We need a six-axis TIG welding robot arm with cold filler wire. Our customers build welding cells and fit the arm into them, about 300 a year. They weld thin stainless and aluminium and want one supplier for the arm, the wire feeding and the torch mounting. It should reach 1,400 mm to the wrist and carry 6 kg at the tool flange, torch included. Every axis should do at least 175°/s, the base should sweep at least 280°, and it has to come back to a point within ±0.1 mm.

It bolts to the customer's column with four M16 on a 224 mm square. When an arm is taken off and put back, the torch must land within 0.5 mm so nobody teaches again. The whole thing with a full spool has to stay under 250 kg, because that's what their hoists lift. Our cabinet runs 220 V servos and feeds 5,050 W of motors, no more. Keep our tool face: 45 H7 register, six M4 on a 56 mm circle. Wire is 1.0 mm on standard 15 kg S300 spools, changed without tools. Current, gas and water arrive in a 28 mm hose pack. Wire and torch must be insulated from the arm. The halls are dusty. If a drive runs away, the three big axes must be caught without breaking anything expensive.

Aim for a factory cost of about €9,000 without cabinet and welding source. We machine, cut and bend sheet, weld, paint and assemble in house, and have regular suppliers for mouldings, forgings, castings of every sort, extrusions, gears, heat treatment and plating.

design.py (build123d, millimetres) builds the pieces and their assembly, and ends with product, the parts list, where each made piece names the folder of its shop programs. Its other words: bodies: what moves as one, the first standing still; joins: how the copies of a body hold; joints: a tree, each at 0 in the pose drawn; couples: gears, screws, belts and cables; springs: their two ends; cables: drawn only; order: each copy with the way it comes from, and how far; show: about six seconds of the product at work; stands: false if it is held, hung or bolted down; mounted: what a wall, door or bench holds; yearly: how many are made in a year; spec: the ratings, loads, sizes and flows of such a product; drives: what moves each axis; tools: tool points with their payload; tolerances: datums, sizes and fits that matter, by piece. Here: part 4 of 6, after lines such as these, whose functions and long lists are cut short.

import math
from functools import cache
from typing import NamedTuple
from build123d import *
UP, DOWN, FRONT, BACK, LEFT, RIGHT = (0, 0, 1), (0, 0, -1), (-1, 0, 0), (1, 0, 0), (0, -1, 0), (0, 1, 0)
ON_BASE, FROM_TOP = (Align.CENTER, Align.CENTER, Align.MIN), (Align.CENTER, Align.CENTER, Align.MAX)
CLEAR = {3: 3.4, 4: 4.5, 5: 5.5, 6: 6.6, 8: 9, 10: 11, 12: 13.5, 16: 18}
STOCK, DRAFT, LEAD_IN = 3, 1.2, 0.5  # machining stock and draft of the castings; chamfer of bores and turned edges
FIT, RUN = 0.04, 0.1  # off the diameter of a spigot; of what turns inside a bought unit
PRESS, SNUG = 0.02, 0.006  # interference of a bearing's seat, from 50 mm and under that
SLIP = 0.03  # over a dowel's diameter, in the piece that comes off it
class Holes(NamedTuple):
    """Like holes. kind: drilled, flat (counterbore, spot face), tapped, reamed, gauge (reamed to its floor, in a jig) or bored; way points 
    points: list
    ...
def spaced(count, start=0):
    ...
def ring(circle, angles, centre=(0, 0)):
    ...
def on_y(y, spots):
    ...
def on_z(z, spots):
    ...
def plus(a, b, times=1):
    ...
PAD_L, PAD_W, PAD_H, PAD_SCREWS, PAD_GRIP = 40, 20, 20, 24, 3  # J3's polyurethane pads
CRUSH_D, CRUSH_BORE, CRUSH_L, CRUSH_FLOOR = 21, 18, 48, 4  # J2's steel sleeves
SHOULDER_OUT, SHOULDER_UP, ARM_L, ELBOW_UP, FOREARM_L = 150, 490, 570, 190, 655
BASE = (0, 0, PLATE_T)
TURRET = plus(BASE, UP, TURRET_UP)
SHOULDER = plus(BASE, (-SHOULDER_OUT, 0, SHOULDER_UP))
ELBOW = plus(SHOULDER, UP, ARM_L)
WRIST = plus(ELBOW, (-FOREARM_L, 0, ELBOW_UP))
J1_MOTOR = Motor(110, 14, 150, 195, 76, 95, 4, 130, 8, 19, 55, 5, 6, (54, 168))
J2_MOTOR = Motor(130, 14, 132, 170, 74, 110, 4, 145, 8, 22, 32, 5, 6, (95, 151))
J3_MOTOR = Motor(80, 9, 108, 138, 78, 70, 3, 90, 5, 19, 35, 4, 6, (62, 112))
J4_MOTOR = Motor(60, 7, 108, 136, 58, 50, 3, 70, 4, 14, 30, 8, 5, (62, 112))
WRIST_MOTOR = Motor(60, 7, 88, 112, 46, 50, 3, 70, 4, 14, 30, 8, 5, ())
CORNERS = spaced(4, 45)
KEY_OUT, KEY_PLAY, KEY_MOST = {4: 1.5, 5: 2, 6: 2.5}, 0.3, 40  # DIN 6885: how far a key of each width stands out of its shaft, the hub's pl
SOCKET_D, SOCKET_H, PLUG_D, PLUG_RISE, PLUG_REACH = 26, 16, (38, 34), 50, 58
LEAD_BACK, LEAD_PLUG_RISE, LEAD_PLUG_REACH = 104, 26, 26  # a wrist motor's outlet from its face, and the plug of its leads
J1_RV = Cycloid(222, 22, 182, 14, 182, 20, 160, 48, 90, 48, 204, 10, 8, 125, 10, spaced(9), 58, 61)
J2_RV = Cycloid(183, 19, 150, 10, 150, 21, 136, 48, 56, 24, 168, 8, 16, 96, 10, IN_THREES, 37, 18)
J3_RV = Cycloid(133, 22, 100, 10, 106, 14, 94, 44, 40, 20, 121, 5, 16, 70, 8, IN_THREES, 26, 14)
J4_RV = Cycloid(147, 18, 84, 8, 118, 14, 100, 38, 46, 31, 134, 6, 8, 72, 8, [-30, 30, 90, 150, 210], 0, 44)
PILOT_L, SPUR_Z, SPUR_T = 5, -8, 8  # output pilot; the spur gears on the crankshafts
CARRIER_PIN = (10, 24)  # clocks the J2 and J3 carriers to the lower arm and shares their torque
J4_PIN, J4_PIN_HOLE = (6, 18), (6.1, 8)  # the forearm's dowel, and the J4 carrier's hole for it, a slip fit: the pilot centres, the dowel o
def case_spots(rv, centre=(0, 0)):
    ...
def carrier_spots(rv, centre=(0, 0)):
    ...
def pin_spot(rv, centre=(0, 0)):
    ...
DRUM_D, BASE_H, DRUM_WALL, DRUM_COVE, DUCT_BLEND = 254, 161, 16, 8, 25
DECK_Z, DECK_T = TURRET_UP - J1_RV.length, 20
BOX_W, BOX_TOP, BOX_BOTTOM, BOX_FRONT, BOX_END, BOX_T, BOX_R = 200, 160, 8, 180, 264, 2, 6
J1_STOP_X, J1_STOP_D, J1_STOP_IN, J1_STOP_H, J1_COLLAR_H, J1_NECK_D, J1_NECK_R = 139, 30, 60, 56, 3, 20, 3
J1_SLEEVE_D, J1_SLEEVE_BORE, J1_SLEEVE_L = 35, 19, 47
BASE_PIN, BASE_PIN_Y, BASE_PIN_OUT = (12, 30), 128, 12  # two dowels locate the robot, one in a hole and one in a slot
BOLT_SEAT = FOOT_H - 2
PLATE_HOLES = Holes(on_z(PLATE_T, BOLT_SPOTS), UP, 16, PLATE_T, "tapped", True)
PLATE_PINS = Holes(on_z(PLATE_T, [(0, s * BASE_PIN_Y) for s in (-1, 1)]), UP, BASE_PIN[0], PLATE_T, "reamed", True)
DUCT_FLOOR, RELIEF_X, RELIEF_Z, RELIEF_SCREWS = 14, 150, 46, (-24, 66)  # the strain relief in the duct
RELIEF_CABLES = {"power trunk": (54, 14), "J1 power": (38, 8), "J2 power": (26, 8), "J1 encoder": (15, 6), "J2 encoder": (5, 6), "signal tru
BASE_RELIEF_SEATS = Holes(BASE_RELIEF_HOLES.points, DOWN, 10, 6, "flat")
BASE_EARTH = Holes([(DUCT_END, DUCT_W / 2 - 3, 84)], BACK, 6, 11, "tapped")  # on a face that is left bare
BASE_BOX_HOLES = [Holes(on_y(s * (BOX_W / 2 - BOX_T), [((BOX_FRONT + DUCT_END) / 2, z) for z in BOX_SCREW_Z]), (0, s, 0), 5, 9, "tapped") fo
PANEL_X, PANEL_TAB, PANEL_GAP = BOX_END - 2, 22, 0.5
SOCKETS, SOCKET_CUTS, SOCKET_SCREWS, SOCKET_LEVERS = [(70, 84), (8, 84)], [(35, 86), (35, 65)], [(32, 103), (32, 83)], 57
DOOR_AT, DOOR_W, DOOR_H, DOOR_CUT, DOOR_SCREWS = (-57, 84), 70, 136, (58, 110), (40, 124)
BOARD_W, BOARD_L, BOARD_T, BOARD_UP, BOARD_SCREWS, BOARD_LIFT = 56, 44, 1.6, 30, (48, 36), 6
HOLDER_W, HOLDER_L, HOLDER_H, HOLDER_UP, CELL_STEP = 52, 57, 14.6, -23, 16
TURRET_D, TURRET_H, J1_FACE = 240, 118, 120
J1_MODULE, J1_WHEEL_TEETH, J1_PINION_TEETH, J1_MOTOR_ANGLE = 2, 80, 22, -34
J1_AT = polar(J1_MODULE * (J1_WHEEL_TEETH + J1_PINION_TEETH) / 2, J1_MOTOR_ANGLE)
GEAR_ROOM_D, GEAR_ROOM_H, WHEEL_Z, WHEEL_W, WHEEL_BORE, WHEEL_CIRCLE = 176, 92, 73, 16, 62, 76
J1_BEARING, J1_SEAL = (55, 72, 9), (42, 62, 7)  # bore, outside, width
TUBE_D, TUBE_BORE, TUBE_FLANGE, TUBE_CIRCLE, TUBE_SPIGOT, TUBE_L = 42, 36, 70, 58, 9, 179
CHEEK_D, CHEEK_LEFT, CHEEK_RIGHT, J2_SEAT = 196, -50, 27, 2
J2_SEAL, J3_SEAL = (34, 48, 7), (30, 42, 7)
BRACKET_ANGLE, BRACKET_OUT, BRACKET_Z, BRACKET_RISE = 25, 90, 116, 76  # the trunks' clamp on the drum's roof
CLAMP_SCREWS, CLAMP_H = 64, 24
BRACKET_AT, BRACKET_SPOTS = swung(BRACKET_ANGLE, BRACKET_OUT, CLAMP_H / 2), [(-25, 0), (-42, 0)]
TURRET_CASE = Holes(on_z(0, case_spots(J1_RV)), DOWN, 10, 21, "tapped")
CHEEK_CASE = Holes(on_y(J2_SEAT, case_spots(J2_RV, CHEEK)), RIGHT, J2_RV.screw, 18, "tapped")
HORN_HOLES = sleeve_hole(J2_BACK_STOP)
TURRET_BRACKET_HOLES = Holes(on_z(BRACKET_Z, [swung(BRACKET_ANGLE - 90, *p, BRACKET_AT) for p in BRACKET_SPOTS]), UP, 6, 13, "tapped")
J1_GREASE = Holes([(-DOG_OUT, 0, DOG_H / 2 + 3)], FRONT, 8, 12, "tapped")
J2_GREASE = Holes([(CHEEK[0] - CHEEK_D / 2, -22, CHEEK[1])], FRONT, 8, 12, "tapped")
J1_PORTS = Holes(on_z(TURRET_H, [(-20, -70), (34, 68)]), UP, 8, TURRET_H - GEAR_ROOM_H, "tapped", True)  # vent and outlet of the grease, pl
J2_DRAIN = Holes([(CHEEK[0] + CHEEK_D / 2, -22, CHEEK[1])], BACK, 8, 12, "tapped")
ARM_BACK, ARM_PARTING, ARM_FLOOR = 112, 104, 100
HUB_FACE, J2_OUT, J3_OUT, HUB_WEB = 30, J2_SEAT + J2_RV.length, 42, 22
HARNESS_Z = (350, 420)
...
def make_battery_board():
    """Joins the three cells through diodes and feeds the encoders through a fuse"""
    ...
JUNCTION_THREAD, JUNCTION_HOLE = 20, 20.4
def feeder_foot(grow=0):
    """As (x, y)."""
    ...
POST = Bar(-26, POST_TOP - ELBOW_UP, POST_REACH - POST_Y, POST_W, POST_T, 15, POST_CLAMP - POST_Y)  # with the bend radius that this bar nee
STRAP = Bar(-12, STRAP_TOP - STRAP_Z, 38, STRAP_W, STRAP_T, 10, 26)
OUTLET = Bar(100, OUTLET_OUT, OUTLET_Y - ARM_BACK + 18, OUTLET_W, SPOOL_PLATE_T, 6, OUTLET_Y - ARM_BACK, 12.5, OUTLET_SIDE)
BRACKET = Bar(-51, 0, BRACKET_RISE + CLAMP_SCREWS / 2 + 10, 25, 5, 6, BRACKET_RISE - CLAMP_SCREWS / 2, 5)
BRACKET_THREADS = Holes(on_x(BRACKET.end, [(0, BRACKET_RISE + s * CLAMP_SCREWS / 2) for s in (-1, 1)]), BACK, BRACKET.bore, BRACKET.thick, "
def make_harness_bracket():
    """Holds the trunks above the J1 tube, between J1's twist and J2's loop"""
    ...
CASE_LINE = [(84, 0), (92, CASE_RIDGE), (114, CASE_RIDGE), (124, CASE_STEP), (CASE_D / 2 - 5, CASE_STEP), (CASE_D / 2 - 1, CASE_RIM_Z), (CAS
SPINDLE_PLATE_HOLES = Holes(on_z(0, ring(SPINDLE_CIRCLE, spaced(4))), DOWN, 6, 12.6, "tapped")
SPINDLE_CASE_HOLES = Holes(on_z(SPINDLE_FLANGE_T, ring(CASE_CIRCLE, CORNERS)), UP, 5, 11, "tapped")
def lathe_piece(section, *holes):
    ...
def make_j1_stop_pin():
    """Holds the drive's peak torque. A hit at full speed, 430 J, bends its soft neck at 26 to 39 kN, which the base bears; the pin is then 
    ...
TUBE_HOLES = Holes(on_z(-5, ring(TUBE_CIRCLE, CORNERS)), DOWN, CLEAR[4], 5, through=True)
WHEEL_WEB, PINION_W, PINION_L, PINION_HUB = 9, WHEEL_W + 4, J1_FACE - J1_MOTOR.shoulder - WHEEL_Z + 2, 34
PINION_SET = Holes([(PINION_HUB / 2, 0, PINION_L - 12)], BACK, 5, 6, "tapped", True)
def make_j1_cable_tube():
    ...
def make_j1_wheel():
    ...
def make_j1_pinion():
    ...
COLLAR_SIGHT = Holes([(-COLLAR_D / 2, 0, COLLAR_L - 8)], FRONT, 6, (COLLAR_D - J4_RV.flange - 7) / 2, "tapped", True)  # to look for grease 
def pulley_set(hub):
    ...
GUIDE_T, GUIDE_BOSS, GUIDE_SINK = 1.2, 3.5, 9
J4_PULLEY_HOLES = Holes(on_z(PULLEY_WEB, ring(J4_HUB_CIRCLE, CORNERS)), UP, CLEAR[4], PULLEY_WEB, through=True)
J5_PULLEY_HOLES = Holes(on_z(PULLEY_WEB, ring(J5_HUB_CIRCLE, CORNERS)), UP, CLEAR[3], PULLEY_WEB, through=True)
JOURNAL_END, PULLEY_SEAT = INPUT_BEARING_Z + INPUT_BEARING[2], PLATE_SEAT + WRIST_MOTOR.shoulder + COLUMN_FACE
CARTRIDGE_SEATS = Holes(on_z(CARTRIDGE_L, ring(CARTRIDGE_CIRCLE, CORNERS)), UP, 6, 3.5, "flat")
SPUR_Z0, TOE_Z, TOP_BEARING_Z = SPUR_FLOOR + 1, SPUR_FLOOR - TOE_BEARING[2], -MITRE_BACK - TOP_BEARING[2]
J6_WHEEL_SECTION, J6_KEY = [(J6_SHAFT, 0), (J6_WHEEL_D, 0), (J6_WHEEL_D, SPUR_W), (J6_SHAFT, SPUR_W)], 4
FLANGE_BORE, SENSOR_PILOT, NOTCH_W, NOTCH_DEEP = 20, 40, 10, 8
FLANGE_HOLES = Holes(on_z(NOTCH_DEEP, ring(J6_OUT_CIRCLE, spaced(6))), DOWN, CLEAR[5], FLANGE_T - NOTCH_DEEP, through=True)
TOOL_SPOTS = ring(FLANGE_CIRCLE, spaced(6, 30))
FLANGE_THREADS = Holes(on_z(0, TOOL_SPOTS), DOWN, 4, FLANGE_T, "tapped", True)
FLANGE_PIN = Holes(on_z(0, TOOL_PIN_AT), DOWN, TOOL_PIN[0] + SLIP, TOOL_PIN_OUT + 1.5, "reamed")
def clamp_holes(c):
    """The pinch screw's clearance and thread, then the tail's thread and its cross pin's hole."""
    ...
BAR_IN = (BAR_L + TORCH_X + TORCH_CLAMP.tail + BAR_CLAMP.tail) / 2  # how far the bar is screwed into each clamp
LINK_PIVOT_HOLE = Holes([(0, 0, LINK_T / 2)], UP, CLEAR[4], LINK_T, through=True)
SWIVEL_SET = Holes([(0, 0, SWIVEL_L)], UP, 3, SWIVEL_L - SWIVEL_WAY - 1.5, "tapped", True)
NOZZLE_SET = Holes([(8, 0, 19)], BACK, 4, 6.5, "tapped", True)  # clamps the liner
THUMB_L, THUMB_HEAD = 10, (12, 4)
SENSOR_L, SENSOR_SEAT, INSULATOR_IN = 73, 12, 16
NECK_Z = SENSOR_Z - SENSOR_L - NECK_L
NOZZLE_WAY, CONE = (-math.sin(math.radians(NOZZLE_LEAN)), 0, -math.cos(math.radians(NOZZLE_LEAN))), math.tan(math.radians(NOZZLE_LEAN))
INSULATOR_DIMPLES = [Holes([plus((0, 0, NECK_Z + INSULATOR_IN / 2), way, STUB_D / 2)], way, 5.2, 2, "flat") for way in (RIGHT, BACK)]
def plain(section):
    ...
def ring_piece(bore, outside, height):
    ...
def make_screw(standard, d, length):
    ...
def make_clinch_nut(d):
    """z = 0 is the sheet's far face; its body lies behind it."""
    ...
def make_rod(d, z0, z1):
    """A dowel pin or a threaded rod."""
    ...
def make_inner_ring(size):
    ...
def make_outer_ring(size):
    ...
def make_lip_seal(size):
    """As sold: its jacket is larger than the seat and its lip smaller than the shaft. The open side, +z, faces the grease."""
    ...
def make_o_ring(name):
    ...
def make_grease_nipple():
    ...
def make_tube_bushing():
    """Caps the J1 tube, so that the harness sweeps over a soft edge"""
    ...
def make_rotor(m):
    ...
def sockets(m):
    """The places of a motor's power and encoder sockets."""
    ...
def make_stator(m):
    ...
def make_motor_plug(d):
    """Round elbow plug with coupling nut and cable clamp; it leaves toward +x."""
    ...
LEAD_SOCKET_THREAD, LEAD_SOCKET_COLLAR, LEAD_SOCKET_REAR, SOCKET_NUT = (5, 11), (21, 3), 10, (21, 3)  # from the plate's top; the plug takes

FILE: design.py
@cache
def make_lead_plug():
    """Elbow plug with coupling nut; it leaves toward +x."""
    d, (mouth, floor) = LEAD_SOCKET_D, LEAD_SOCKET_THREAD
    with BuildPart() as plug:
        turned([(d, mouth), (d + 4, mouth), (d + 4, floor + 6), (d - 1, floor + 7), (d - 1, LEAD_PLUG_RISE), (0, LEAD_PLUG_RISE), (0, floor), (d, floor)])
        with Locations((0, 0, LEAD_PLUG_RISE)):
            Sphere(d / 2)
        turned([(0, 0), (d - 1, 0), (d - 1, LEAD_PLUG_REACH), (0, LEAD_PLUG_REACH)], 0, at((0, 0, LEAD_PLUG_RISE), BACK))
    return plug.part

# ================================================================ reducers, with their main bearings and seals inside
def waist(rv):
    """The carrier's section from the input side to the output face; the pin ring lies in its waist."""
    near = rv.spigot - 18
    return [(near, -5), (near, 8), (near - 14, 8), (near - 14, rv.thick + 2), (rv.carrier, rv.thick + 2), (rv.carrier, rv.length)]


def unit_holes(rv):
    return Holes(on_z(rv.length, carrier_spots(rv)), UP, rv.out_screw, 2 * rv.out_screw, "tapped")


def make_reducer_case(rv):
    spigot, end = rv.spigot - FIT * (3 if rv.spigot > 100 else 1), rv.thick + rv.skirt_l
    (near, _), _, (ring_d, z0), (_, z1), *_ = waist(rv)
    mouth = [(rv.sun + RUN, -6 + RUN), (rv.sun + RUN, -rv.spigot_l)] if rv is J4_RV else [(near + RUN, -rv.spigot_l)]
    with BuildPart() as case:
        turned([(spigot, -rv.spigot_l), (spigot, 0), (rv.flange, 0), (rv.flange, rv.thick), (rv.skirt, rv.thick), (rv.skirt, end), (rv.carrier + RUN, end),
                (rv.carrier + RUN, z1 - RUN), (ring_d + 1, z1 - RUN), (ring_d + 1, z0 + RUN), (near + RUN, z0 + RUN), (near + RUN, -6 + RUN), *mouth], 0)
        o_groove(rv.spigot, -rv.spigot_l / 2)
        cut(Holes(on_z(rv.thick, case_spots(rv)), UP, CLEAR[rv.screw], rv.thick))
    return case.part


TUBE_THREADS = Holes(on_z(J1_RV.length + PILOT_L, ring(TUBE_CIRCLE, CORNERS)), UP, 4, 9, "tapped")


def make_reducer_carrier(rv):
    top, pilot = rv.length + PILOT_L, rv.pilot - FIT
    room = [(rv.bore, 14), (rv.sun + 1, 14), (rv.sun + 1, -5)] if rv is J4_RV else [(rv.bore, -5)]
    with BuildPart() as carrier:
        turned([*waist(rv), (pilot, rv.length), (pilot, top - LEAD_IN), (pilot - 1, top), (rv.bore, top), *room], 0)
        if rv.crank:  # three crankshafts with their spur gears
            with Locations(*[(x, y, SPUR_Z + 1) for x, y in ring(2 * rv.crank, spaced(3, 30))]):
                Cylinder(rv.crank - rv.sun / 2 - 0.3, SPUR_T, align=FROM_TOP)
                Cylinder(rv.crank / 5, 2 * SPUR_T + 2)
        cut(unit_holes(rv))
        if rv is J1_RV:
            cut(TUBE_THREADS)
        else:
            cut(Holes(on_z(rv.length, pin_spot(rv)), UP, *(J4_PIN_HOLE if rv is J4_RV else (CARRIER_PIN[0], CARRIER_PIN[1] / 2))))
    return carrier.part


CENTRE_THREADS = Holes(on_z(WHEEL_Z, ring(WHEEL_CIRCLE, spaced(6))), UP, 5, 10, "tapped", True)


def make_centre_gear():
    """From the J1 case's face, upward."""
    bore, top = TUBE_D + 3, GEAR_ROOM_H
    with BuildPart() as gear:
        turned([(bore, -8), (J1_RV.bore - RUN, -8), (J1_RV.bore - RUN, 5 + RUN), (J1_RV.sun, 5 + RUN), (J1_RV.sun, 18), (54, 18), (54, WHEEL_Z - 10), (90, WHEEL_Z - 10), (90, WHEEL_Z), (WHEEL_BORE - FIT, WHEEL_Z),
                (WHEEL_BORE - FIT, WHEEL_Z + WHEEL_WEB), (59, WHEEL_Z + WHEEL_WEB), (59, top), (J1_BEARING[0] + PRESS, top), (J1_BEARING[0] + PRESS, top + J1_BEARING[2]), (bore, top + J1_BEARING[2])], 0)
        cut(CENTRE_THREADS)
    return gear.part


SUN_SHORT = 5.5


def make_input_gear(rv, m, seal, seat):
    """From the motor's face, which lies seat before the case's; its hub is bored and keyed for the motor's shaft."""
    hub_end = seat + SPUR_Z - SPUR_T - 0.5
    with BuildPart() as gear:
        turned([(m.shaft, m.shoulder), (seal[0], m.shoulder), (seal[0], hub_end), (rv.sun, hub_end), (rv.sun, seat - SUN_SHORT), (CLEAR[5], seat - SUN_SHORT), (CLEAR[5], m.shaft_l), (m.shaft, m.shaft_l)])
        keyway(m.shaft, m.key, m.shoulder, m.shaft_l - 1)
    return gear.part


J4_HUB_Z = J4_FACE - COLLAR_WEB - J4_PULLEY_X
J4_HUB_THREADS = Holes(on_z(J4_HUB_Z, ring(J4_HUB_CIRCLE, CORNERS)), DOWN, 4, 9, "tapped")
J5_HUB_THREADS = Holes(on_z(J5_SEAT - J5_PULLEY_Y, ring(J5_HUB_CIRCLE, CORNERS)), DOWN, 3, 8, "tapped", True)
J5_OUT_THREADS = Holes(on_z(J5_SEAT - J5_OUT, ring(J5_OUT_CIRCLE, J5_OUT_ANGLES)), UP, 4, 8, "tapped")
J5_OUT_PIN = Holes(on_z(J5_SEAT - J5_OUT, J5_PIN), UP, J5_DOWEL[0] + SLIP, 6)
J6_CASE_THREADS = Holes(on_z(0, [(x, -y) for x, y in J6_CASE_SPOTS]), DOWN, 4, 9, "tapped")
J6_OUT_THREADS = Holes(on_z(J6_LENGTH, ring(J6_OUT_CIRCLE, spaced(6))), UP, 5, 10, "tapped")
J5_FLANGE_T = 12


def make_j4_input_shaft():
    bore, (pilot, hub), z = J4_RV.bore, J4_HUB, J4_HUB_Z
    with BuildPart() as shaft:
        turned([(bore, z - 6), (pilot - FIT, z - 6), (pilot - FIT, z), (hub, z), (hub, -J4_RV.spigot_l - RUN), (J4_RV.sun, -J4_RV.spigot_l - RUN), (J4_RV.sun, 14 - RUN), (bore, 14 - RUN)], 0)
        cut(J4_HUB_THREADS)
    return shaft.part


def make_j5_circular_spline():
    """With the outer ring of the crossed roller bearing."""
    z, out = -J5_FLANGE_T, J5_OUT_D + RUN
    with BuildPart() as case:
        turned([(26 + RUN, z), (J5_FLANGE, z), (J5_FLANGE, 0), (J5_SPIGOT - FIT, 0), (J5_SPIGOT - FIT, 15), (out, 15), (out, 11 + RUN), (out + 4, 11 + RUN), (out + 4, 6 - RUN), (53, 6 - RUN), (53, z + 2), (26 + RUN, z + 2)], 0)
        cut(Holes(on_z(z, ring(J5_CIRCLE, spaced(12, 15))), DOWN, CLEAR[4], J5_FLANGE_T))
    return case.part


def make_j5_flexspline():
    face = J5_SEAT - J5_OUT
    with BuildPart() as output:
        turned([(51, -9), (52.6, -9), (52.6, 6), (J5_OUT_D + 4, 6), (J5_OUT_D + 4, 11), (J5_OUT_D, 11), (J5_OUT_D, face), (J5_PILOT - FIT, face), (J5_PILOT - FIT, face + 4), (14, face + 4), (14, 14), (22 + RUN, 14), (22 + RUN, 8), (51, 8)], 0)
        cut(J5_OUT_THREADS, J5_OUT_PIN)
    return output.part


def make_j5_wave_generator():
    (pilot, hub), z = J5_HUB, J5_SEAT - J5_PULLEY_Y
    with BuildPart() as wave:
        turned([(14, z - 6), (pilot - FIT, z - 6), (pilot - FIT, z), (hub, z), (hub, z + 8), (26, z + 8), (26, 2 + RUN - J5_FLANGE_T), (50.6, 2 + RUN - J5_FLANGE_T), (50.6, -2), (22, -2), (22, 14 - RUN), (14, 14 - RUN)], 0)
        cut(J5_HUB_THREADS)
    return wave.part


def make_j6_circular_spline():
    """z runs down from the gear case."""
    (neck, step), (d, end) = J6_CASE
    with BuildPart() as case:
        turned([(31 + RUN, -3), (J6_SPIGOT - FIT, -3), (J6_SPIGOT - FIT, 0), (neck, 0), (neck, step), (d - 2, step), (d, step + 1), (d, end - 1), (d - 2, end), (70 + RUN, end), (70 + RUN, 28 + RUN), (78 + RUN, 28 + RUN), (78 + RUN, 20 - RUN), (53, 20 - RUN), (53, 2), (31 + RUN, 2)], 0)
        cut(J6_CASE_THREADS)
    return case.part


def make_j6_flexspline():
    end = J6_CASE[1][1] + 0.5
    with BuildPart() as output:
        turned([(51, 3), (52.6, 3), (52.6, 20), (78, 20), (78, 28), (70, 28), (70, end), (J6_OUT_D, end), (J6_OUT_D, J6_LENGTH), (J6_PILOT, J6_LENGTH), (J6_PILOT, J6_LENGTH - 3.5), (J6_OUT_BORE, J6_LENGTH - 3.5), (J6_OUT_BORE, 34), (J6_SHAFT + RUN, 34), (J6_SHAFT + RUN, 24), (51, 24)], 0)
        cut(J6_OUT_THREADS)
    return output.part


def make_j6_wave_generator():
    seat, end = RING_Z - SPUR_Z0, RING_Z - WRIST_FOOT - J6_SEAL[2] - 1
    with BuildPart() as wave:
        turned([(J6_BORE, end), (J6_SHAFT - 2, end), (J6_SHAFT - FIT, end + 1), (J6_SHAFT - FIT, seat - SPUR_W), (J6_SHAFT + 1.5 * PRESS, seat - SPUR_W), (J6_SHAFT + 1.5 * PRESS, seat), (31, seat), (31, 2 + RUN), (50.6, 2 + RUN), (50.6, 11), (J6_SHAFT, 11), (J6_SHAFT, 34 - RUN), (J6_BORE, 34 - RUN)], 0)
        keyway(J6_SHAFT, J6_KEY, seat - SPUR_W + 1, seat, Mode.ADD)
        Cylinder(J6_BORE / 2, 2 * J6_LENGTH, mode=Mode.SUBTRACT)
    return wave.part


# ================================================================ sockets, cells and clamps
def make_panel_socket(k):
    """With its two locking levers; z points out of the panel."""
    (w, h), (sw, sh) = SOCKET_CUTS[k], SOCKET_SCREWS[k]
    with BuildPart() as socket:
        for s in (-1, 1):
            lever = oblong(-SOCKET_LEVERS / 2, SOCKET_LEVERS / 2, *sorted((s * (h / 2 - 20), s * (sh / 2 + 12))), 8)
            extrude(Plane.XY.offset(17) * (outline(lever) - outline(lever, 6)), 8, dir=UP)
        extrude(outline(oblong(-22, 22, -sh / 2 - 6, sh / 2 + 6, 4)), 4, dir=UP)
        extrude(outline(oblong(-22, 22, -h / 2 - 3, h / 2 + 3, 5)), 28, dir=UP)
        extrude(outline(oblong(1 - w / 2, w / 2 - 1, 1 - h / 2, h / 2 - 1, 3)), 20, dir=DOWN)
        extrude(Plane.XY.offset(14) * outline(oblong(-18, 18, -h / 2, h / 2, 3)), 14, dir=UP, mode=Mode.SUBTRACT)
        with Locations((0, 0, 14)), GridLocations(*((7, 7.5, 4, 10), (4.5, 7.5, 6, 7))[k]):
            Cylinder((1.25, 0.8)[k], 10, align=ON_BASE)
        cut(Holes(on_z(4, grid((sw, sh))), UP, CLEAR[4], 4))
    return socket.part


RELIEF_THREADS = Holes(on_z(0, [(0, y) for y in RELIEF_SCREWS]), DOWN, 5, 10, "tapped")
RELIEF_T = 20


def make_strain_relief():
    """A split frame that squeezes each cable in a rubber insert; z = 0 stands on the duct's floor."""
    with BuildPart() as frame:
        extrude(outline(oblong(-RELIEF_T / 2, RELIEF_T / 2, RELIEF_SCREWS[0] - 7, RELIEF_SCREWS[1] + 7, 3)), RELIEF_Z - DUCT_FLOOR + 14, dir=UP)
        for y, d in RELIEF_CABLES.values():
            pierced(disc(d, (y, RELIEF_Z - DUCT_FLOOR)), Plane.YZ, RELIEF_T)
        cut(RELIEF_THREADS)
    return frame.part


EARTH_T, EARTH_END = 1, (20, 0, 3.3)


def make_earth_lug():
    with BuildPart() as lug:
        extrude(outline([(0, 0, 6), (12, 0, 2.5)]) - disc(6.4), EARTH_T, dir=UP)
        turned([(0, 0), (6, 0), (6, 10), (0, 10)], 0, at(EARTH_END, FRONT))
    return lug.part


HOLDER_FLOOR, CELL_D, CELL_L = 5, 14.5, 50
HOLDER_THREADS = Holes(on_z(0, [(x, 0) for x, _ in HOLDER_SPOTS]), DOWN, 3, HOLDER_FLOOR - 0.5, "tapped", True)


def make_cell_holder():
    with BuildPart() as holder:
        Box(HOLDER_W, HOLDER_L, HOLDER_H, align=ON_BASE)
        with Locations((0, 0, HOLDER_FLOOR + CELL_D / 2)), GridLocations(CELL_STEP, 0, 3, 1):
            Cylinder(CELL_D / 2, CELL_L, rotation=(90, 0, 0), mode=Mode.SUBTRACT)
        cut(HOLDER_THREADS)
    return holder.part


@cache
def make_cell():
    return plain([(0, -CELL_L / 2), (CELL_D, -CELL_L / 2), (CELL_D, CELL_L / 2 - 1), (5, CELL_L / 2 - 1), (5, CELL_L / 2), (0, CELL_L / 2)])


GLAND_H, GLAND_IN, GLAND_BORE, GLAND_FLATS = 24, 8, 14.4, 24


@cache
def make_harness_gland():
    """z = 0 bears on the cover."""
    with BuildPart() as gland:
        turned([(GLAND_BORE, -GLAND_IN), (JUNCTION_THREAD, -GLAND_IN), (JUNCTION_THREAD, 0), (22, 0), (22, 18), (19, GLAND_H), (GLAND_BORE, GLAND_H)], 0)
        for z, height in ((0, 4), (9, 8)):
            with BuildSketch(Plane.XY.offset(z)):
                RegularPolygon(GLAND_FLATS / 2, 6, major_radius=False, rotation=30)
                Circle(GLAND_BORE / 2, mode=Mode.SUBTRACT)
            extrude(amount=height)
    return gland.part


@cache
def make_lock_nut(d, flats, height):
    with BuildPart() as nut:
        with BuildSketch():
            RegularPolygon(flats / 2, 6, major_radius=False, rotation=30)
            Circle(d / 2, mode=Mode.SUBTRACT)
        extrude(amount=height)
    return nut.part


LEAD_CLAMP_T, LEAD_CLAMP_H, LEAD_CLAMP_UP = 12, 19, 13.5
CLAMPED_LEADS = {"J5 encoder": (-12.5, 4), "J5 power": (-6, 5), "sensor": (0, 3), "J6 power": (6, 5), "J6 encoder": (12.5, 4)}  # y and diameter


def make_lead_clamp():
    """A split aluminium block that squeezes each lead in a rubber insert; z = 0 stands on the forearm's roof."""
    with BuildPart() as block:
        extrude(outline(oblong(-LEAD_CLAMP_T / 2, LEAD_CLAMP_T / 2, -LEAD_CLAMP_SCREWS / 2 - 7, LEAD_CLAMP_SCREWS / 2 + 7, 3)), LEAD_CLAMP_H, dir=UP)
        for y, d in CLAMPED_LEADS.values():
            pierced(disc(d, (y, LEAD_CLAMP_UP)), Plane.YZ, LEAD_CLAMP_T)
        cut(Holes(on_z(LEAD_CLAMP_H, [(0, s * LEAD_CLAMP_SCREWS / 2) for s in (-1, 1)]), UP, CLEAR[4], LEAD_CLAMP_H))
    return block.part


TRUNKS = [(11, 14), (-11, 12)]  # x from the arm's middle and diameter of the power and the signal trunk
LIMITER_D, LIMITER_HEAD = 8, (12, 1)
LIMITER_SPOTS = on_z(CLAMP_H, [(s * CLAMP_SCREWS / 2, 0) for s in (-1, 1)])


@cache
def make_harness_clamp():
    with BuildPart() as block:
        extrude(outline(oblong(-CLAMP_SCREWS / 2 - 9, CLAMP_SCREWS / 2 + 9, -10, 10, 4)), CLAMP_H, dir=UP)
        for x, d in TRUNKS:
            pierced(disc(d, (x, CLAMP_H / 2)), side_plane(0), 12)
        cut(Holes(LIMITER_SPOTS, UP, LIMITER_D, CLAMP_H), Holes(LIMITER_SPOTS, UP, *LIMITER_HEAD))
    return block.part


@cache
def make_clamp_sleeve():
    """Steel, as long as the clamp is high: it takes the screw's preload, and its head holds the plastic. z = 0 is under the screw's head."""
    d, height = LIMITER_HEAD
    return plain([(CLEAR[5], -CLAMP_H), (LIMITER_D, -CLAMP_H), (LIMITER_D, -height), (d, -height), (d, 0), (CLEAR[5], 0)])


# ================================================================ welding gear
HOSE_CLAMP_UP = 28
HOSE_CLAMP_THREAD = Holes([(0, 0, 0)], DOWN, 6, 9.5, "tapped")


@cache
def make_hose_clamp():
    """Lined pipe clamp on a boss; the hose runs along y."""
    with BuildPart() as pipe_clamp:
        Cylinder(9, 14, align=ON_BASE)
        with Locations((0, 0, HOSE_CLAMP_UP)):
            Cylinder(HOSE_D / 2 + 5, 20, rotation=(90, 0, 0))
            Box(HOSE_D + 28, 20, 6)
            Cylinder(HOSE_D / 2, 22, rotation=(90, 0, 0), mode=Mode.SUBTRACT)
        cut(HOSE_CLAMP_THREAD)
    return pipe_clamp.part


def make_wire_spool():
    """With 15 kg of wire"""
    return plain([(SPOOL_BORE, 0), (SPOOL_D, 0), (SPOOL_D, 4), (WINDING_D, 4), (WINDING_D, SPOOL_W - 4), (SPOOL_D, SPOOL_W - 4), (SPOOL_D, SPOOL_W), (SPOOL_BORE, SPOOL_W), (SPOOL_BORE, SPOOL_W - 4), (SPOOL_BORE, 4)])


def make_case_knob():
    with BuildPart() as knob:
        turned([(0, -22), (12, -22), (12, 0), (78, 0), (78, 4), (40, 8), (40, 12), (70, 14), (70, 22), (60, 26), (0, 26)], 0)
        with Locations((0, 0, 11)), PolarLocations(38, 6):
            Cylinder(10, 20, align=ON_BASE, mode=Mode.SUBTRACT)
    return knob.part


CLIP_ANGLE, CLIP_ARC, CLIP_IN, CLIP_T, CLIP_PINCH = 153, 20, 169.5, 1.5, 0.1
CLIP_BARS = [(-8, 44), (0, 26), (8, 44)]  # each finger bar's angle and length


def make_case_clip():
    """Its jaws spring over the rims of case and lid, and pinch them; z = 0 is their joint."""
    back, jaw = CASE_LINE[-1][0] + 0.5, CASE_WALL - CLIP_PINCH
    with BuildPart() as clip:
        with BuildSketch(Plane.XZ.rotated((0, 0, -CLIP_ARC / 2))) as section:
            with Locations((CLIP_IN, 0)):
                Rectangle(back + CLIP_T - CLIP_IN, 2 * (jaw + CLIP_T), align=(Align.MIN, Align.CENTER))
                Rectangle(back - CLIP_IN, 2 * jaw, align=(Align.MIN, Align.CENTER), mode=Mode.SUBTRACT)
            fillet(section.vertices().group_by(Axis.X)[0].sort_by(Axis.Y)[1:3], 1)
        revolve(axis=Axis.Z, revolution_arc=CLIP_ARC)
        for angle, length in CLIP_BARS:
            with BuildSketch(Rot(0, 0, angle) * Plane.YZ.offset(back + 0.1).location):
                SlotOverall(length, 8, rotation=90)
            extrude(amount=CLIP_T)
    return clip.part


FITTING_L, FITTING_STUD, FITTING_BORE = 92, 16, 5


def make_conduit_fitting():
    return plain([(FITTING_BORE, -FITTING_STUD), (12, -FITTING_STUD), (12, 0), (26, 0), (26, 22), (20, 24), (20, 66), (14, FITTING_L), (CONDUIT_D, FITTING_L), (CONDUIT_D, 60), (FITTING_BORE, 60)])


FEEDER_X, FEEDER_Y, FEEDER_Z, FEEDER_FOOT, INLET_L = (-75, 88), (-34, 34), SHELF_Z + FEEDER_PAD_T, 8, 56
KNOB_AT, KNOB_LEAN = (-78, 18, ELBOW_UP + 56), 24
KNOB_WAY = (-math.sin(math.radians(KNOB_LEAN)), 0, math.cos(math.radians(KNOB_LEAN)))


def make_wire_feeder():
    """Two-roll feeder with its gear motor, in the elbow's frame."""
    (x0, x1), (y0, y1), z = FEEDER_X, FEEDER_Y, ELBOW_UP
    with BuildPart() as feeder:
        extrude(Plane.XY.offset(FEEDER_Z) * feeder_foot(), FEEDER_FOOT, dir=UP)
        extrude(Plane.XY.offset(FEEDER_Z) * outline(oblong(-42, 40, -24, 24, 10)), 27, dir=UP)
        with BuildPart() as gears:
            extrude(side_plane(y0) * outline([(x0 + 34, z - 58, 34), (x1 - 44, z - 52, 40), (x1 - 16, z + 10, 16), (x0 + 12, z + 22, 12)]), y1 - y0, dir=RIGHT)
            fillet(edges_at(gears, "Y", y0) + edges_at(gears, "Y", y1), 6)
        add(gears.part)
        extrude(side_plane(y0 + 6) * outline([(-56, z + 54, 16), (-52, z + 20, 18)]), 14, dir=RIGHT)  # the pressure arm's pivot
        turned([(0, 0), (12, 0), (12, 5), (0, 5)], place=at((-56, y0 + 6, z + 54), LEFT))
        extrude(side_plane(y0 + 8) * outline(rounded([(72, z + 15, 2), (87, z + 15, 2), (90, z + 82, 5), (60, z + 78, 5), (62, z + 55, 4), (72, z + 48, 4)])), 8, dir=RIGHT)  # its latch
        turned([(0, -36), (16, -36), (16, 60), (10, 60), (10, 76), (0, 76)], 0, at(KNOB_AT, KNOB_WAY))  # sprung pressure rod
        turned([(0, -2), (14, -2), (14, 22), (20, 22), (20, 40), (13, 42), (13, INLET_L), (0, INLET_L)], 0, at((x1, 0, z), BACK))
        turned([(0, -4), (14, -4), (14, 8), (0, 8)], 0, at((x0, 0, z + 4), FRONT))
        cut(Holes(on_z(FEEDER_Z + FEEDER_FOOT, FEEDER_SCREWS), UP, BUSH_D + 0.2, FEEDER_FOOT))
    return feeder.part


def make_pressure_knob():
    with BuildPart() as knob:
        turned([(10, 60), (30, 60), (30, 130), (0, 130), (0, 84), (10, 84)], 1)
        with Locations((0, 0, 72)), PolarLocations(15.6, 10):
            Cylinder(1.6, 60, align=ON_BASE, mode=Mode.SUBTRACT)
    return knob.part


def make_shock_sensor():
    with BuildPart() as sensor:
        turned([(12, -SENSOR_L), (52, -SENSOR_L), (86, -63), (94, -59), (94, -36), (89, -34), (86, -18), (76, -2), (ADAPTER_D, 0), (SENSOR_PILOT - FIT, 0), (SENSOR_PILOT - FIT, 3), (12, 3)], 0)
        with Locations((0, 0, -60)), PolarLocations(48.5, 12, 15):
            Cylinder(3, 26, align=ON_BASE, mode=Mode.SUBTRACT)
        cut(Holes(on_z(-SENSOR_L, TOOL_SPOTS), DOWN, 8, SENSOR_L - SENSOR_SEAT), Holes(on_z(0, TOOL_SPOTS), UP, CLEAR[4], SENSOR_SEAT))
        extrude(slot(TOOL_PIN_AT[0], FLANGE_PIN.d, 0.5, TOOL_PIN_ANGLE), FLANGE_PIN.depth, dir=DOWN, mode=Mode.SUBTRACT)  # radial, so that the pilot alone centres it
    return sensor.part


NECK_D = 44
NECK_THREADS = [Holes([plus(h.points[0], h.way, (NECK_D - STUB_D) / 2)], h.way, 5, (NECK_D - STUB_D) / 2, "tapped", True) for h in INSULATOR_DIMPLES]


def make_sensor_neck():
    """The sensor's sprung spindle, in the wrist's frame."""
    top, floor = NECK_Z + NECK_L, NECK_Z + INSULATOR_IN + 0.5
    return lathe_piece([(STUB_D, NECK_Z), (NECK_D, NECK_Z), (NECK_D, top), (10, top), (10, floor), (STUB_D, floor)], *NECK_THREADS)


HANDLE_X, HANDLE_TOP, HANDLE_D, GAS_Z = -27, -134, 38, -285
GAS_WAYS = [Holes([(HANDLE_X, 0, HANDLE_TOP)], UP, 5, HANDLE_TOP - GAS_Z + 3), Holes([(HANDLE_X, 0, GAS_Z)], FRONT, 5, -HANDLE_X), Holes([(0, 0, TORCH_TOP - 1)], DOWN, 6, GAS_Z - TORCH_TOP + 4)]


def make_torch_head():
    """About the electrode's axis, with heights from the wrist centre."""
    with BuildPart() as head:
        with BuildPart() as handle:
            for z, x0, x1, half in ((TORCH_TOP + 12, -57, -14, 19), (-240, -55, -13, 19), (HANDLE_TOP - 26, -48, -7, 19)):
                with BuildSketch(Plane.XY.offset(z)), Locations(((x0 + x1) / 2, 0)):
                    RectangleRounded(x1 - x0, 2 * half, 13)
            loft()
            fillet(edges_at(handle, "Z", TORCH_TOP + 12), 4)
        add(handle.part)
        turned([(0, HANDLE_TOP - 30), (HANDLE_D, HANDLE_TOP - 30), (HANDLE_D, HANDLE_TOP), (0, HANDLE_TOP)], 2, Location((HANDLE_X, 0, 0)))
        extrude(side_plane(-16) * outline(rounded([(-36, TORCH_TOP + 12.5, 3), (0, TORCH_TOP + 12.5, 3), (0, -262, 3), (-36, -250, 3)])), 32, dir=RIGHT)
        turned([(0, TORCH_TOP - 1), (35, TORCH_TOP - 1), (35, -268), (20, -252), (14, -252), (14, -244), (26, -243), (26, -231), (0, -231)], 1)
        cut(*GAS_WAYS)
    return head.part


def make_torch_barrel():
    top = TORCH_TOP - 1
    return plain([(12, TORCH_END), (TORCH_D - 4, TORCH_END), (TORCH_D, TORCH_END + 6), (TORCH_D, top), (12, top)])


def make_collet_body():
    """Copper, with the collet; gas flows round the electrode and out through the cup."""
    with BuildPart() as body:
        turned([(2.4, CUP_END + 16), (7, CUP_END + 16), (10, CUP_END + 22), (10, TORCH_END - 12), (12, TORCH_END - 12), (12, TORCH_TOP - 1), (6, TORCH_TOP - 1), (6, CUP_END + 24), (2.4, CUP_END + 22)], 0)
        cut(*[Holes([plus((0, 0, CUP_END + 27), way, 5)], way, 3, 10, through=True) for way in (FRONT, LEFT)])
    return body.part


def make_gas_cup():
    return plain([(11, CUP_END), (16, CUP_END), (17, CUP_END + 18), (24, CUP_END + 20), (25, CUP_END + 22), (24, CUP_END + 24), (21, CUP_END + 25), (21, TORCH_END), (12, TORCH_END), (12, TORCH_END - 12), (14, TORCH_END - 13), (14, CUP_END + 24), (11, CUP_END + 18)])


def make_electrode():
    return plain([(0, TIP_Z), (0.4, TIP_Z), (2.4, TIP_Z + 5), (2.4, TIP_Z + 150), (0, TIP_Z + 150)])


def make_hose_coupling():
    """Where the welding source's lead plugs in"""
    return plain([(0, 0), (HOSE_D + 4, 0), (40, 20), (40, 70), (46, 70), (46, 95), (0, 95)])


# ================================================================ places
FLOOR, B, T, S, E, W = (Location(p) for p in ((0, 0, 0), BASE, TURRET, SHOULDER, ELBOW, WRIST))
DOOR = B * at((PANEL_X + BOX_T, *DOOR_AT), FRONT)
BOARD, HOLDER = DOOR * Pos(0, -BOARD_UP, BOX_T + BOARD_LIFT), DOOR * Pos(0, -HOLDER_UP, BOX_T)
J1_UNIT, J1_TUBE, J1_GEAR = T * at((0, 0, 0), DOWN), B * Pos(0, 0, DECK_Z - PILOT_L), T * Rot(0, 0, J1_MOTOR_ANGLE)
J1_MESH = J1_MOTOR_ANGLE + 180 / J1_PINION_TEETH
J1_SERVO, J1_PINION = T * at((*J1_AT, J1_FACE), DOWN), T * at((*J1_AT, J1_FACE - J1_MOTOR.shoulder - PINION_L), UP, J1_MESH)
J2_UNIT, J2_SERVO = S * at((0, J2_SEAT, 0), RIGHT, 180), S * at((0, CHEEK_LEFT, 0), RIGHT)
J3_UNIT, J3_SERVO = E * at((0, J3_SEAT, 0), RIGHT, 180), E * at((0, J3_FACE, 0), RIGHT, 90)
SPOOL_AXLE = S * at((0, 0, 0), RIGHT, -OUTLET_ANGLE)
SPOOL_PLATE, SPINDLE = SPOOL_AXLE * Pos(0, 0, ARM_BACK), SPOOL_AXLE * at((0, 0, SPINDLE_Y), UP, CASE_TURN)
CASE_CLIP = S * at((0, CASE_Y + CASE_H, 0), RIGHT, -CLIP_ANGLE)
SPOOL_LID, FITTING = S * at((0, CASE_Y + 2 * CASE_H, 0), LEFT, OUTLET_ANGLE), SPOOL_PLATE * at((OUTLET.end, OUTLET.side, OUTLET.hole), BACK)
COLLAR, J4_UNIT = E * at((J4_FACE, *J4_AXIS), FRONT), E * at((J4_FACE - COLLAR_WEB, *J4_AXIS), FRONT, 180)
J4_PULLEY, J4_PLATE = E * at((J4_PULLEY_X, *J4_AXIS), BACK), E * at((J4_BACK, 0, 0), BACK)
J4_SERVO = E * at((J4_BACK + J4_PLATE_T, *J4_AT), FRONT)
J5_SERVO, J6_SERVO = W * at(on_y(PLATE_SEAT, [J5_AT])[0], RIGHT), W * at(on_y(-PLATE_SEAT, [J6_AT])[0], LEFT)
WRIST_STATORS, LEAD_SOCKETS = [J5_SERVO * Rot(0, 0, 180), J6_SERVO], [W * Pos(*p) for p in on_z(ROOT_SEAT_Z + BOX_T, LEAD_SOCKET_SPOTS)]
LEAD_PLUGS, LEAD_CLAMP = [socket * Rot(0, 0, turn) for socket, turn in zip(LEAD_SOCKETS, (22, -35))], W * Pos(LEAD_CLAMP_X, 0, ROOT_SEAT_Z)
J5_UNIT, J5_PULLEY = W * at((0, J5_SEAT, 0), LEFT), W * at((0, J5_PULLEY_Y, 0), RIGHT)
CARTRIDGE = W * at((0, COLUMN_FACE, 0), LEFT)
INPUT_SHAFT, PINION_SHAFT = CARTRIDGE * Rot(0, 0, -180 / MITRE_TEETH), W * Pos(0, SHAFT_Y, 0)
MITRES = [W * at((0, SHAFT_Y, 0), RIGHT, 180 / MITRE_TEETH), PINION_SHAFT]
J4_MOTOR_PULLEY = J4_SERVO * Pos(0, 0, J4_MOTOR.shoulder)
PULLEYS = [servo * Pos(0, 0, WRIST_MOTOR.shoulder) for servo in (J5_SERVO, J6_SERVO)] + [INPUT_SHAFT * Pos(0, 0, PULLEY_SEAT)]
GEAR_CASE, J6_UNIT, FLANGE, SENSOR = W * Pos(0, 0, RING_Z), W * at((0, 0, RING_Z), DOWN), W * Pos(0, 0, FLANGE_Z), W * Pos(0, 0, SENSOR_Z)
TORCH = W * Pos(TORCH_X, 0, 0)
CLAMPS = [W * Pos(0, 0, BAR_Z), TORCH * at((0, 0, BAR_Z), DOWN, 180), TORCH * at((0, 0, GUIDE_Z), DOWN, 180)]
TORCH_BAR = W * at((BAR_IN - BAR_CLAMP.tail, 0, BAR_Z), FRONT)
LINK, NOZZLE = W * at(LINK_PIVOT, LEFT, LINK_ANGLE), W * at(NOZZLE_AT, NOZZLE_WAY)

THUMB_SCREW = NOZZLE * at((WIRE_LINER_D / 2 + THUMB_L, 0, NOZZLE_SET.points[0][2]), BACK)
SWIVEL = LINK * at((LINK_L, 0, -LINK_T / 2), DOWN, LINK_ANGLE - WIRE_ANGLE)
J1_STOP, RELIEF = B * Pos(J1_STOP_X, 0, BASE_H), B * Pos(RELIEF_X, 0, DUCT_FLOOR)
BRACKET_FOOT = T * at((*BRACKET_AT, BRACKET_Z), UP, BRACKET_ANGLE - 90)
HARNESS_CLAMPS = [S * at((0, ARM_BACK, z), RIGHT) for z in HARNESS_Z] + [BRACKET_FOOT * at((BRACKET.end, 0, BRACKET_RISE), BACK, -90)]
CRUSH_SEATS = [(T, HORN_HOLES), (S, FINGER_HOLES)]
CRUSH_SLEEVES = [frame * at(h.points[0], h.way) for frame, h in CRUSH_SEATS]
PADS = [E * Plane((Vector(h.points[0]) + Vector(h.points[1])) / 2, x_dir=RIGHT, z_dir=h.way).location for h in LUG_HOLES]
POST_FOOT, STRAP_FOOT = E * at((POST_X, POST_Y, ELBOW_UP), RIGHT, -90), W * at((STRAP_X, COVER_SEAT, STRAP_Z), RIGHT, STRAP_LEAN - 90)
HOSE_CLAMPS = [foot * at((b.end, 0, b.hole), BACK, turn) for foot, b, turn in ((POST_FOOT, POST, 111), (STRAP_FOOT, STRAP, 108))]
COUPLING, EARTH = at((415, 368, 23), BACK), B * at(BASE_EARTH.points[0], BACK, -90)
PLUGS = [servo * mouth * Rot(0, 0, turn) for servo, m, turns in ((J1_SERVO, J1_MOTOR, (0, -40)), (J2_SERVO, J2_MOTOR, (-30, 0))) for mouth, turn in zip(sockets(m), turns)]
BLANKS = [W * at(p, way) for y, way in ((-LEFT_FLOOR, LEFT), (RIGHT_FLOOR, RIGHT)) for p in on_y(y, PORT_SPOTS)]
BELTS = {"J4": (J4_TEETH, J4_CENTRES, J4_BELT_W), "J5": (J5_TEETH, J5_CENTRES, BELT_W), "J6": (MOTOR_TEETH, J6_CENTRES, BELT_W)}
WASHER_M4, WASHER_M5, WASHER_M8, WASHER_M10 = (4.3, 9, 0.8), (5.3, 10, 1), (8.4, 16, 1.6), (10.5, 20, 2)
WIDE_WASHER_M5, WIDE_WASHER_M8, NYLON_M12 = (5.3, 15, 1.2), (8.4, 24, 2), (13, 24, 2.5)
FUNNEL = FITTING * at((0, 0, -SPOOL_PLATE_T - NYLON_M12[2]), DOWN)


def seats(frame, holes, grip=0):
    """Where the heads bear: grip out from the holes' mouths."""
    return [frame * at(plus(p, holes.way, grip), holes.way) for p in holes.points]


def both(frame, groups, grip):
    return [place for holes in groups for place in seats(frame, holes, grip)]


def behind(*groups):
    """On the far side of the panel's holes."""
    return [B * at(plus(p, h.way, -h.depth), plus((0, 0, 0), h.way, -1)) for h in groups for p in h.points]


def flange_seats(servo, m):
    return [servo * at(p, DOWN) for p in on_z(-m.flange, ring(m.circle, CORNERS))]


def over_key(hub, holes, m, length):
    """A set screw whose tip bears on the key."""
    return hub * at((m.shaft / 2 + KEY_OUT[m.key] + length, 0, holes.points[0][2]), BACK)


class Screws(NamedTuple):
    d: int
    length: int
    places: list
    standard: str = "ISO4762"


# Screws in gears, pulleys, motor plates, the socket plate, stops, hose supports and the torch holder are set with thread lock; plugs and nipples with thread sealant.
# Where head or thread is on aluminium, M4 takes 2.8 N m, M5 5.7, M6 10 and M8 24.5; the J2 and J3 carriers' screws, on their washers, take 65 and 33.
# Screws that bear on plastic have torques of their own, and thread lock: the feeder's 8 N m (14 MPa on the laminate bush), the spool case's 1.5 (11 MPa on the ABS), the harness clamps' 3 (on steel sleeves),
# the strain relief's 1.5, the cell holder's and the board's 0.5.
# The belt covers and the faces that close a grease room (J1 to J3 motors, wrist foot, cartridge) are set on liquid gasket, which is not drawn
SCREWS = {
    "Base bolt": Screws(16, 40, seats(FLOOR, PLATE_HOLES, BOLT_SEAT)),
    "Strain relief screw": Screws(5, 16, seats(B, BASE_RELIEF_SEATS, -BASE_RELIEF_SEATS.depth)),
    "Earth screw": Screws(6, 10, seats(B, BASE_EARTH, EARTH_T)),
    "Box screw": Screws(5, 10, both(B, BASE_BOX_HOLES, BOX_T), "ISO7380"),
    "Panel screw": Screws(5, 8, both(B, PANEL_TAB_HOLES, BOX_T), "ISO7380"),
    "Socket screw": Screws(4, 10, seats(B, PANEL_SOCKET_HOLES, 4)),
    "Door screw": Screws(4, 8, seats(B, PANEL_DOOR_HOLES, BOX_T), "ISO7380"),
    "Board screw": Screws(3, 6, seats(DOOR, DOOR_STANDOFFS, BOARD_LIFT + BOARD_T)),
    "Holder screw": Screws(3, 6, seats(HOLDER, HOLDER_THREADS, BOX_T), "ISO7380"),
    "J1 carrier screw": Screws(10, 35, seats(J1_UNIT, unit_holes(J1_RV), DECK_T)),
    "J1 tube screw": Screws(4, 12, seats(J1_TUBE, TUBE_HOLES)),
    "J1 case screw": Screws(10, 40, seats(T, TURRET_CASE, J1_RV.thick)),
    "J1 wheel screw": Screws(5, 16, seats(J1_GEAR, CENTRE_THREADS, WHEEL_WEB)),
    "J1 set screw": Screws(5, 5, [over_key(J1_PINION, PINION_SET, J1_MOTOR, 5)], "ISO4026"),
    "Port plug": Screws(8, 10, seats(T, J1_PORTS) + seats(T, J2_DRAIN, -0.5) + seats(E, J3_DRAIN, -0.5) + seats(W, J6_OUTLET, -0.5), "ISO4026"),
    "Sight plug": Screws(6, 8, seats(E, ELBOW_SIGHT) + seats(COLLAR, COLLAR_SIGHT), "ISO7380"),
    "Stop pad screw": Screws(5, 12, both(E, LUG_HOLES, PAD_GRIP)),
    "Crush sleeve screw": Screws(6, 16, [place * Pos(0, 0, CRUSH_FLOOR) for place in CRUSH_SLEEVES]),
    "Bracket screw": Screws(6, 16, seats(T, TURRET_BRACKET_HOLES, BRACKET.thick)),
    "J1 motor screw": Screws(8, 25, flange_seats(J1_SERVO, J1_MOTOR)),
    "J2 case screw": Screws(8, 35, seats(T, CHEEK_CASE, J2_RV.thick)),
    "J2 motor screw": Screws(8, 25, flange_seats(J2_SERVO, J2_MOTOR)),
    "J2 gear screw": Screws(5, 25, [J2_UNIT * Pos(0, 0, -SUN_SHORT)]),
    "J2 carrier screw": Screws(10, 40, seats(J2_UNIT, unit_holes(J2_RV), HUB_WEB + WASHER_M10[2])),
    "J3 carrier screw": Screws(8, 35, seats(J3_UNIT, unit_holes(J3_RV), HUB_WEB + WASHER_M8[2])),
    "Spool plate screw": Screws(6, 16, seats(S, ARM_SPOOL_HOLES, SPOOL_PLATE_T)),
    "Spindle screw": Screws(6, 16, seats(SPINDLE, SPINDLE_PLATE_HOLES, SPOOL_PLATE_T)),
    "Spool case screw": Screws(5, 12, seats(SPINDLE, SPINDLE_CASE_HOLES, CASE_WALL + WIDE_WASHER_M5[2])),
    "Harness clamp screw": Screws(5, 30, seats(S, ARM_CLAMP_HOLES, CLAMP_H) + seats(BRACKET_FOOT, BRACKET_THREADS, CLAMP_H)),
    "J3 case screw": Screws(5, 35, seats(E, ELBOW_CASE, J3_RV.thick)),
    "J3 motor screw": Screws(5, 20, flange_seats(J3_SERVO, J3_MOTOR)),
    "J3 gear screw": Screws(5, 35, [J3_UNIT * Pos(0, 0, -SUN_SHORT)]),
    "Elbow cover screw": Screws(4, 8, seats(E, ELBOW_COVER_HOLES, BOX_T), "ISO7380"),
    "J4 case screw": Screws(6, 35, seats(E, ELBOW_J4_CASE, COLLAR_WEB + J4_RV.thick)),
    "J4 pulley screw": Screws(4, 16, seats(J4_PULLEY, J4_PULLEY_HOLES)),
    "J4 plate screw": Screws(4, 16, seats(E, ELBOW_PLATE_HOLES, J4_PLATE_T)),
    "J4 cover screw": Screws(4, 8, seats(E, ELBOW_J4_COVER_HOLES, BOX_T), "ISO7380"),
    "J4 motor screw": Screws(4, 12, flange_seats(J4_SERVO, J4_MOTOR)),
    "Pulley set screw": Screws(4, 5, [over_key(hub, pulley_set(PULLEY_HUB_L), WRIST_MOTOR, 5) for hub in PULLEYS] + [over_key(J4_MOTOR_PULLEY, pulley_set(J4_MOTOR_HUB_L), J4_MOTOR, 5)], "ISO4026"),
    "Feeder screw": Screws(8, 30, seats(E, ELBOW_FEEDER_HOLES, FEEDER_PAD_T + FEEDER_FOOT + BUSH_T + WIDE_WASHER_M8[2]), "ISO4017"),
    "Post screw": Screws(6, 20, seats(E, ELBOW_POST_HOLES, POST_T)),
    "Post clamp screw": Screws(6, 16, seats(HOSE_CLAMPS[0], HOSE_CLAMP_THREAD, POST_T)),
    "J4 carrier screw": Screws(8, 55, seats(J4_UNIT, unit_holes(J4_RV), ROOT_X - ROOT_BOSS_X)),
    "J5 motor screw": Screws(4, 12, flange_seats(J5_SERVO, WRIST_MOTOR)),
    "J6 motor screw": Screws(4, 12, flange_seats(J6_SERVO, WRIST_MOTOR)),
    "J5 plate screw": Screws(4, 12, seats(W, TINE_PLATE_HOLES[1], MOTOR_PLATE_T)),
    "J6 plate screw": Screws(4, 12, seats(W, TINE_PLATE_HOLES[0], MOTOR_PLATE_T)),
    "Socket plate screw": Screws(4, 8, seats(W, ROOF_PLATE_HOLES, BOX_T)),
    "Lead clamp screw": Screws(4, 25, seats(W, ROOF_CLAMP_HOLES, LEAD_CLAMP_H)),
    "J5 cover screw": Screws(4, 12, seats(W, TINE_COVER_HOLES[1], COVER_FLANGE - 1)),
    "J6 cover screw": Screws(4, 12, seats(W, TINE_COVER_HOLES[0], COVER_FLANGE - 1)),
    "Strap screw": Screws(6, 25, seats(W, STRAP_SEAT, -STRAP_SEAT.depth)),
    "Strap clamp screw": Screws(6, 12, seats(HOSE_CLAMPS[1], HOSE_CLAMP_THREAD, STRAP_T)),
    "J5 case screw": Screws(4, 25, seats(W, TINE_CASE, J5_FLANGE_T)),
    "J5 pulley screw": Screws(3, 16, seats(J5_PULLEY, J5_PULLEY_HOLES)),
    "J5 output screw": Screws(4, 20, seats(J5_UNIT, J5_OUT_THREADS, J5_OUT - WEB_Y)),
    "Cartridge screw": Screws(3, 16, seats(CARTRIDGE, CARTRIDGE_SEATS, -CARTRIDGE_SEATS.depth)),
    "Belt guide screw": Screws(4, 12, [PULLEYS[2] * Pos(0, 0, PULLEY_L + GUIDE_T)], "ISO10642"),
    "Gear case screw": Screws(5, 20, seats(W, WRIST_FOOT_SEATS, -WRIST_FOOT_SEATS.depth)),
    "J6 case screw": Screws(4, 20, seats(GEAR_CASE, RING_CASE_SEATS, -RING_CASE_SEATS.depth)),
    "Flange screw": Screws(5, 12, seats(FLANGE, FLANGE_HOLES)),
    "Sensor screw": Screws(4, 35, seats(FLANGE, FLANGE_THREADS, ADAPTER_T + SENSOR_SEAT)),
    "Pinch screw": Screws(5, 16, [seats(place, clamp_holes(c)[0])[0] for place, c in zip(CLAMPS, (BAR_CLAMP, TORCH_CLAMP))]),
    "Guide pinch screw": Screws(4, 16, seats(CLAMPS[2], clamp_holes(GUIDE_CLAMP)[0])),
    "Link screw": Screws(4, 16, seats(LINK, LINK_PIVOT_HOLE, WASHER_M4[2])),
    "Eye set screw": Screws(3, 6, seats(SWIVEL, SWIVEL_SET), "ISO4026"),
    "Neck set screw": Screws(5, 10, [seats(W, h, 10 - h.depth)[0] for h in INSULATOR_DIMPLES], "ISO4026"),
}


def screws(name):
    s = SCREWS[name]
    return [place * make_screw(s.standard, s.d, s.length) for place in s.places]


if __name__ == "__main__":
    assembly = Compound(children=[
        # ---- base
        FLOOR * make_pedestal_plate(),  # Pedestal plate-1
        *[place * make_rod(BASE_PIN[0], 0, BASE_PIN[1]) for place in seats(FLOOR, PLATE_PINS, BASE_PIN_OUT - BASE_PIN[1])],  # Base dowel
        B * make_base(),  # Base-1
        *screws("Base bolt"),  # Base bolt
        J1_STOP * make_j1_stop_pin(),  # J1 stop pin-1
        J1_STOP * Pos(0, 0, J1_COLLAR_H + J1_NECK_R) * ring_piece(J1_SLEEVE_BORE, J1_SLEEVE_D, J1_SLEEVE_L),  # J1 buffer-1
        RELIEF * make_strain_relief(),  # Strain relief-1
        *screws("Strain relief screw"),  # Strain relief screw
        EARTH * make_earth_lug(),  # Earth lug-1
        *screws("Earth screw"),  # Earth screw
        B * make_connector_box(),  # Connector box-1
        *screws("Box screw"),  # Box screw
        B * make_connector_panel(),  # Connector panel-1
        *[place * make_clinch_nut(5) for place in behind(*PANEL_TAB_HOLES)],  # Tab nut
        *[place * make_clinch_nut(4) for place in behind(PANEL_SOCKET_HOLES, PANEL_DOOR_HOLES)],  # Panel nut
        *screws("Panel screw"),  # Panel screw
        B * at((PANEL_X, *SOCKETS[0]), BACK) * make_panel_socket(0),  # Panel socket-1
        B * at((PANEL_X, *SOCKETS[1]), BACK) * make_panel_socket(1),  # Signal socket-1
        *screws("Socket screw"),  # Socket screw
        DOOR * make_battery_door(),  # Battery door-1
        *screws("Door screw"),  # Door screw
        *[place * ring_piece(3, DOOR_STANDOFFS.d, BOX_T + BOARD_LIFT) for place in seats(DOOR, DOOR_STANDOFFS, -BOX_T)],  # Standoff
        BOARD * make_battery_board(),  # Battery board-1
        *screws("Board screw"),  # Board screw
        HOLDER * make_cell_holder(),  # Cell holder-1
        *screws("Holder screw"),  # Holder screw
        *[HOLDER * at((k * CELL_STEP, 0, HOLDER_FLOOR + CELL_D / 2), RIGHT) * make_cell() for k in (-1, 0, 1)],  # Cell
        COUPLING * make_hose_coupling(),  # Hose coupling-1
        # ---- J1
        J1_UNIT * make_reducer_carrier(J1_RV),  # J1 carrier-1
        *screws("J1 carrier screw"),  # J1 carrier screw
        J1_TUBE * make_j1_cable_tube(),  # J1 cable tube-1
        J1_TUBE * Pos(0, 0, TUBE_SPIGOT / 2) * make_o_ring("J1 tube"),  # J1 tube O-ring-1
        J1_TUBE * Pos(0, 0, TUBE_L) * make_tube_bushing(),  # J1 tube bushing-1
        *screws("J1 tube screw"),  # J1 tube screw
        J1_UNIT * make_reducer_case(J1_RV),  # J1 case-1
        J1_UNIT * Pos(0, 0, -J1_RV.spigot_l / 2) * make_o_ring("J1"),  # J1 O-ring-1
        *screws("J1 case screw"),  # J1 case screw
        J1_GEAR * make_centre_gear(),  # J1 centre gear-1
        J1_GEAR * Pos(0, 0, WHEEL_Z) * make_j1_wheel(),  # J1 wheel-1
        *screws("J1 wheel screw"),  # J1 wheel screw
        T * Pos(0, 0, GEAR_ROOM_H) * make_inner_ring(J1_BEARING),  # J1 bearing inner ring-1
        T * Pos(0, 0, GEAR_ROOM_H) * make_outer_ring(J1_BEARING),  # J1 bearing outer ring-1
        T * at((0, 0, TURRET_H), DOWN) * make_lip_seal(J1_SEAL),  # J1 seal-1
        T * make_turret(),  # Turret-1
        J1_SERVO * make_stator(J1_MOTOR),  # J1 stator-1
        J1_SERVO * Rot(0, 0, -J1_MESH) * make_rotor(J1_MOTOR),  # J1 rotor-1
        J1_PINION * make_j1_pinion(),  # J1 pinion-1
        *screws("J1 set screw"),  # J1 set screw
        *screws("J1 motor screw"),  # J1 motor screw
        *screws("Port plug"),  # Port plug
        BRACKET_FOOT * make_harness_bracket(),  # Harness bracket-1
        *screws("Bracket screw"),  # Bracket screw
        *[place * make_motor_plug(PLUG_D[0]) for place in PLUGS[::2]],  # Power plug
        *[place * make_motor_plug(PLUG_D[1]) for place in PLUGS[1::2]],  # Encoder plug
        *[seats(frame, holes)[0] * make_grease_nipple() for frame, holes in ((T, J1_GREASE), (T, J2_GREASE), (E, J3_GREASE), (W, J6_GREASE))],  # Grease nipple
        # ---- J2 and the lower arm
        J2_SERVO * make_stator(J2_MOTOR),  # J2 stator-1
        J2_SERVO * make_rotor(J2_MOTOR),  # J2 rotor-1
        *screws("J2 motor screw"),  # J2 motor screw
        J2_SERVO * Pos(0, 0, J2_MOTOR.boss + 3) * make_lip_seal(J2_SEAL),  # J2 seal-1
        J2_SERVO * make_input_gear(J2_RV, J2_MOTOR, J2_SEAL, J2_SEAT - CHEEK_LEFT),  # J2 input gear-1
        *screws("J2 gear screw"),  # J2 gear screw
        J2_UNIT * make_reducer_case(J2_RV),  # J2 case-1
        J2_UNIT * Pos(0, 0, -J2_RV.spigot_l / 2) * make_o_ring("J2"),  # J2 O-ring-1
        *screws("J2 case screw"),  # J2 case screw
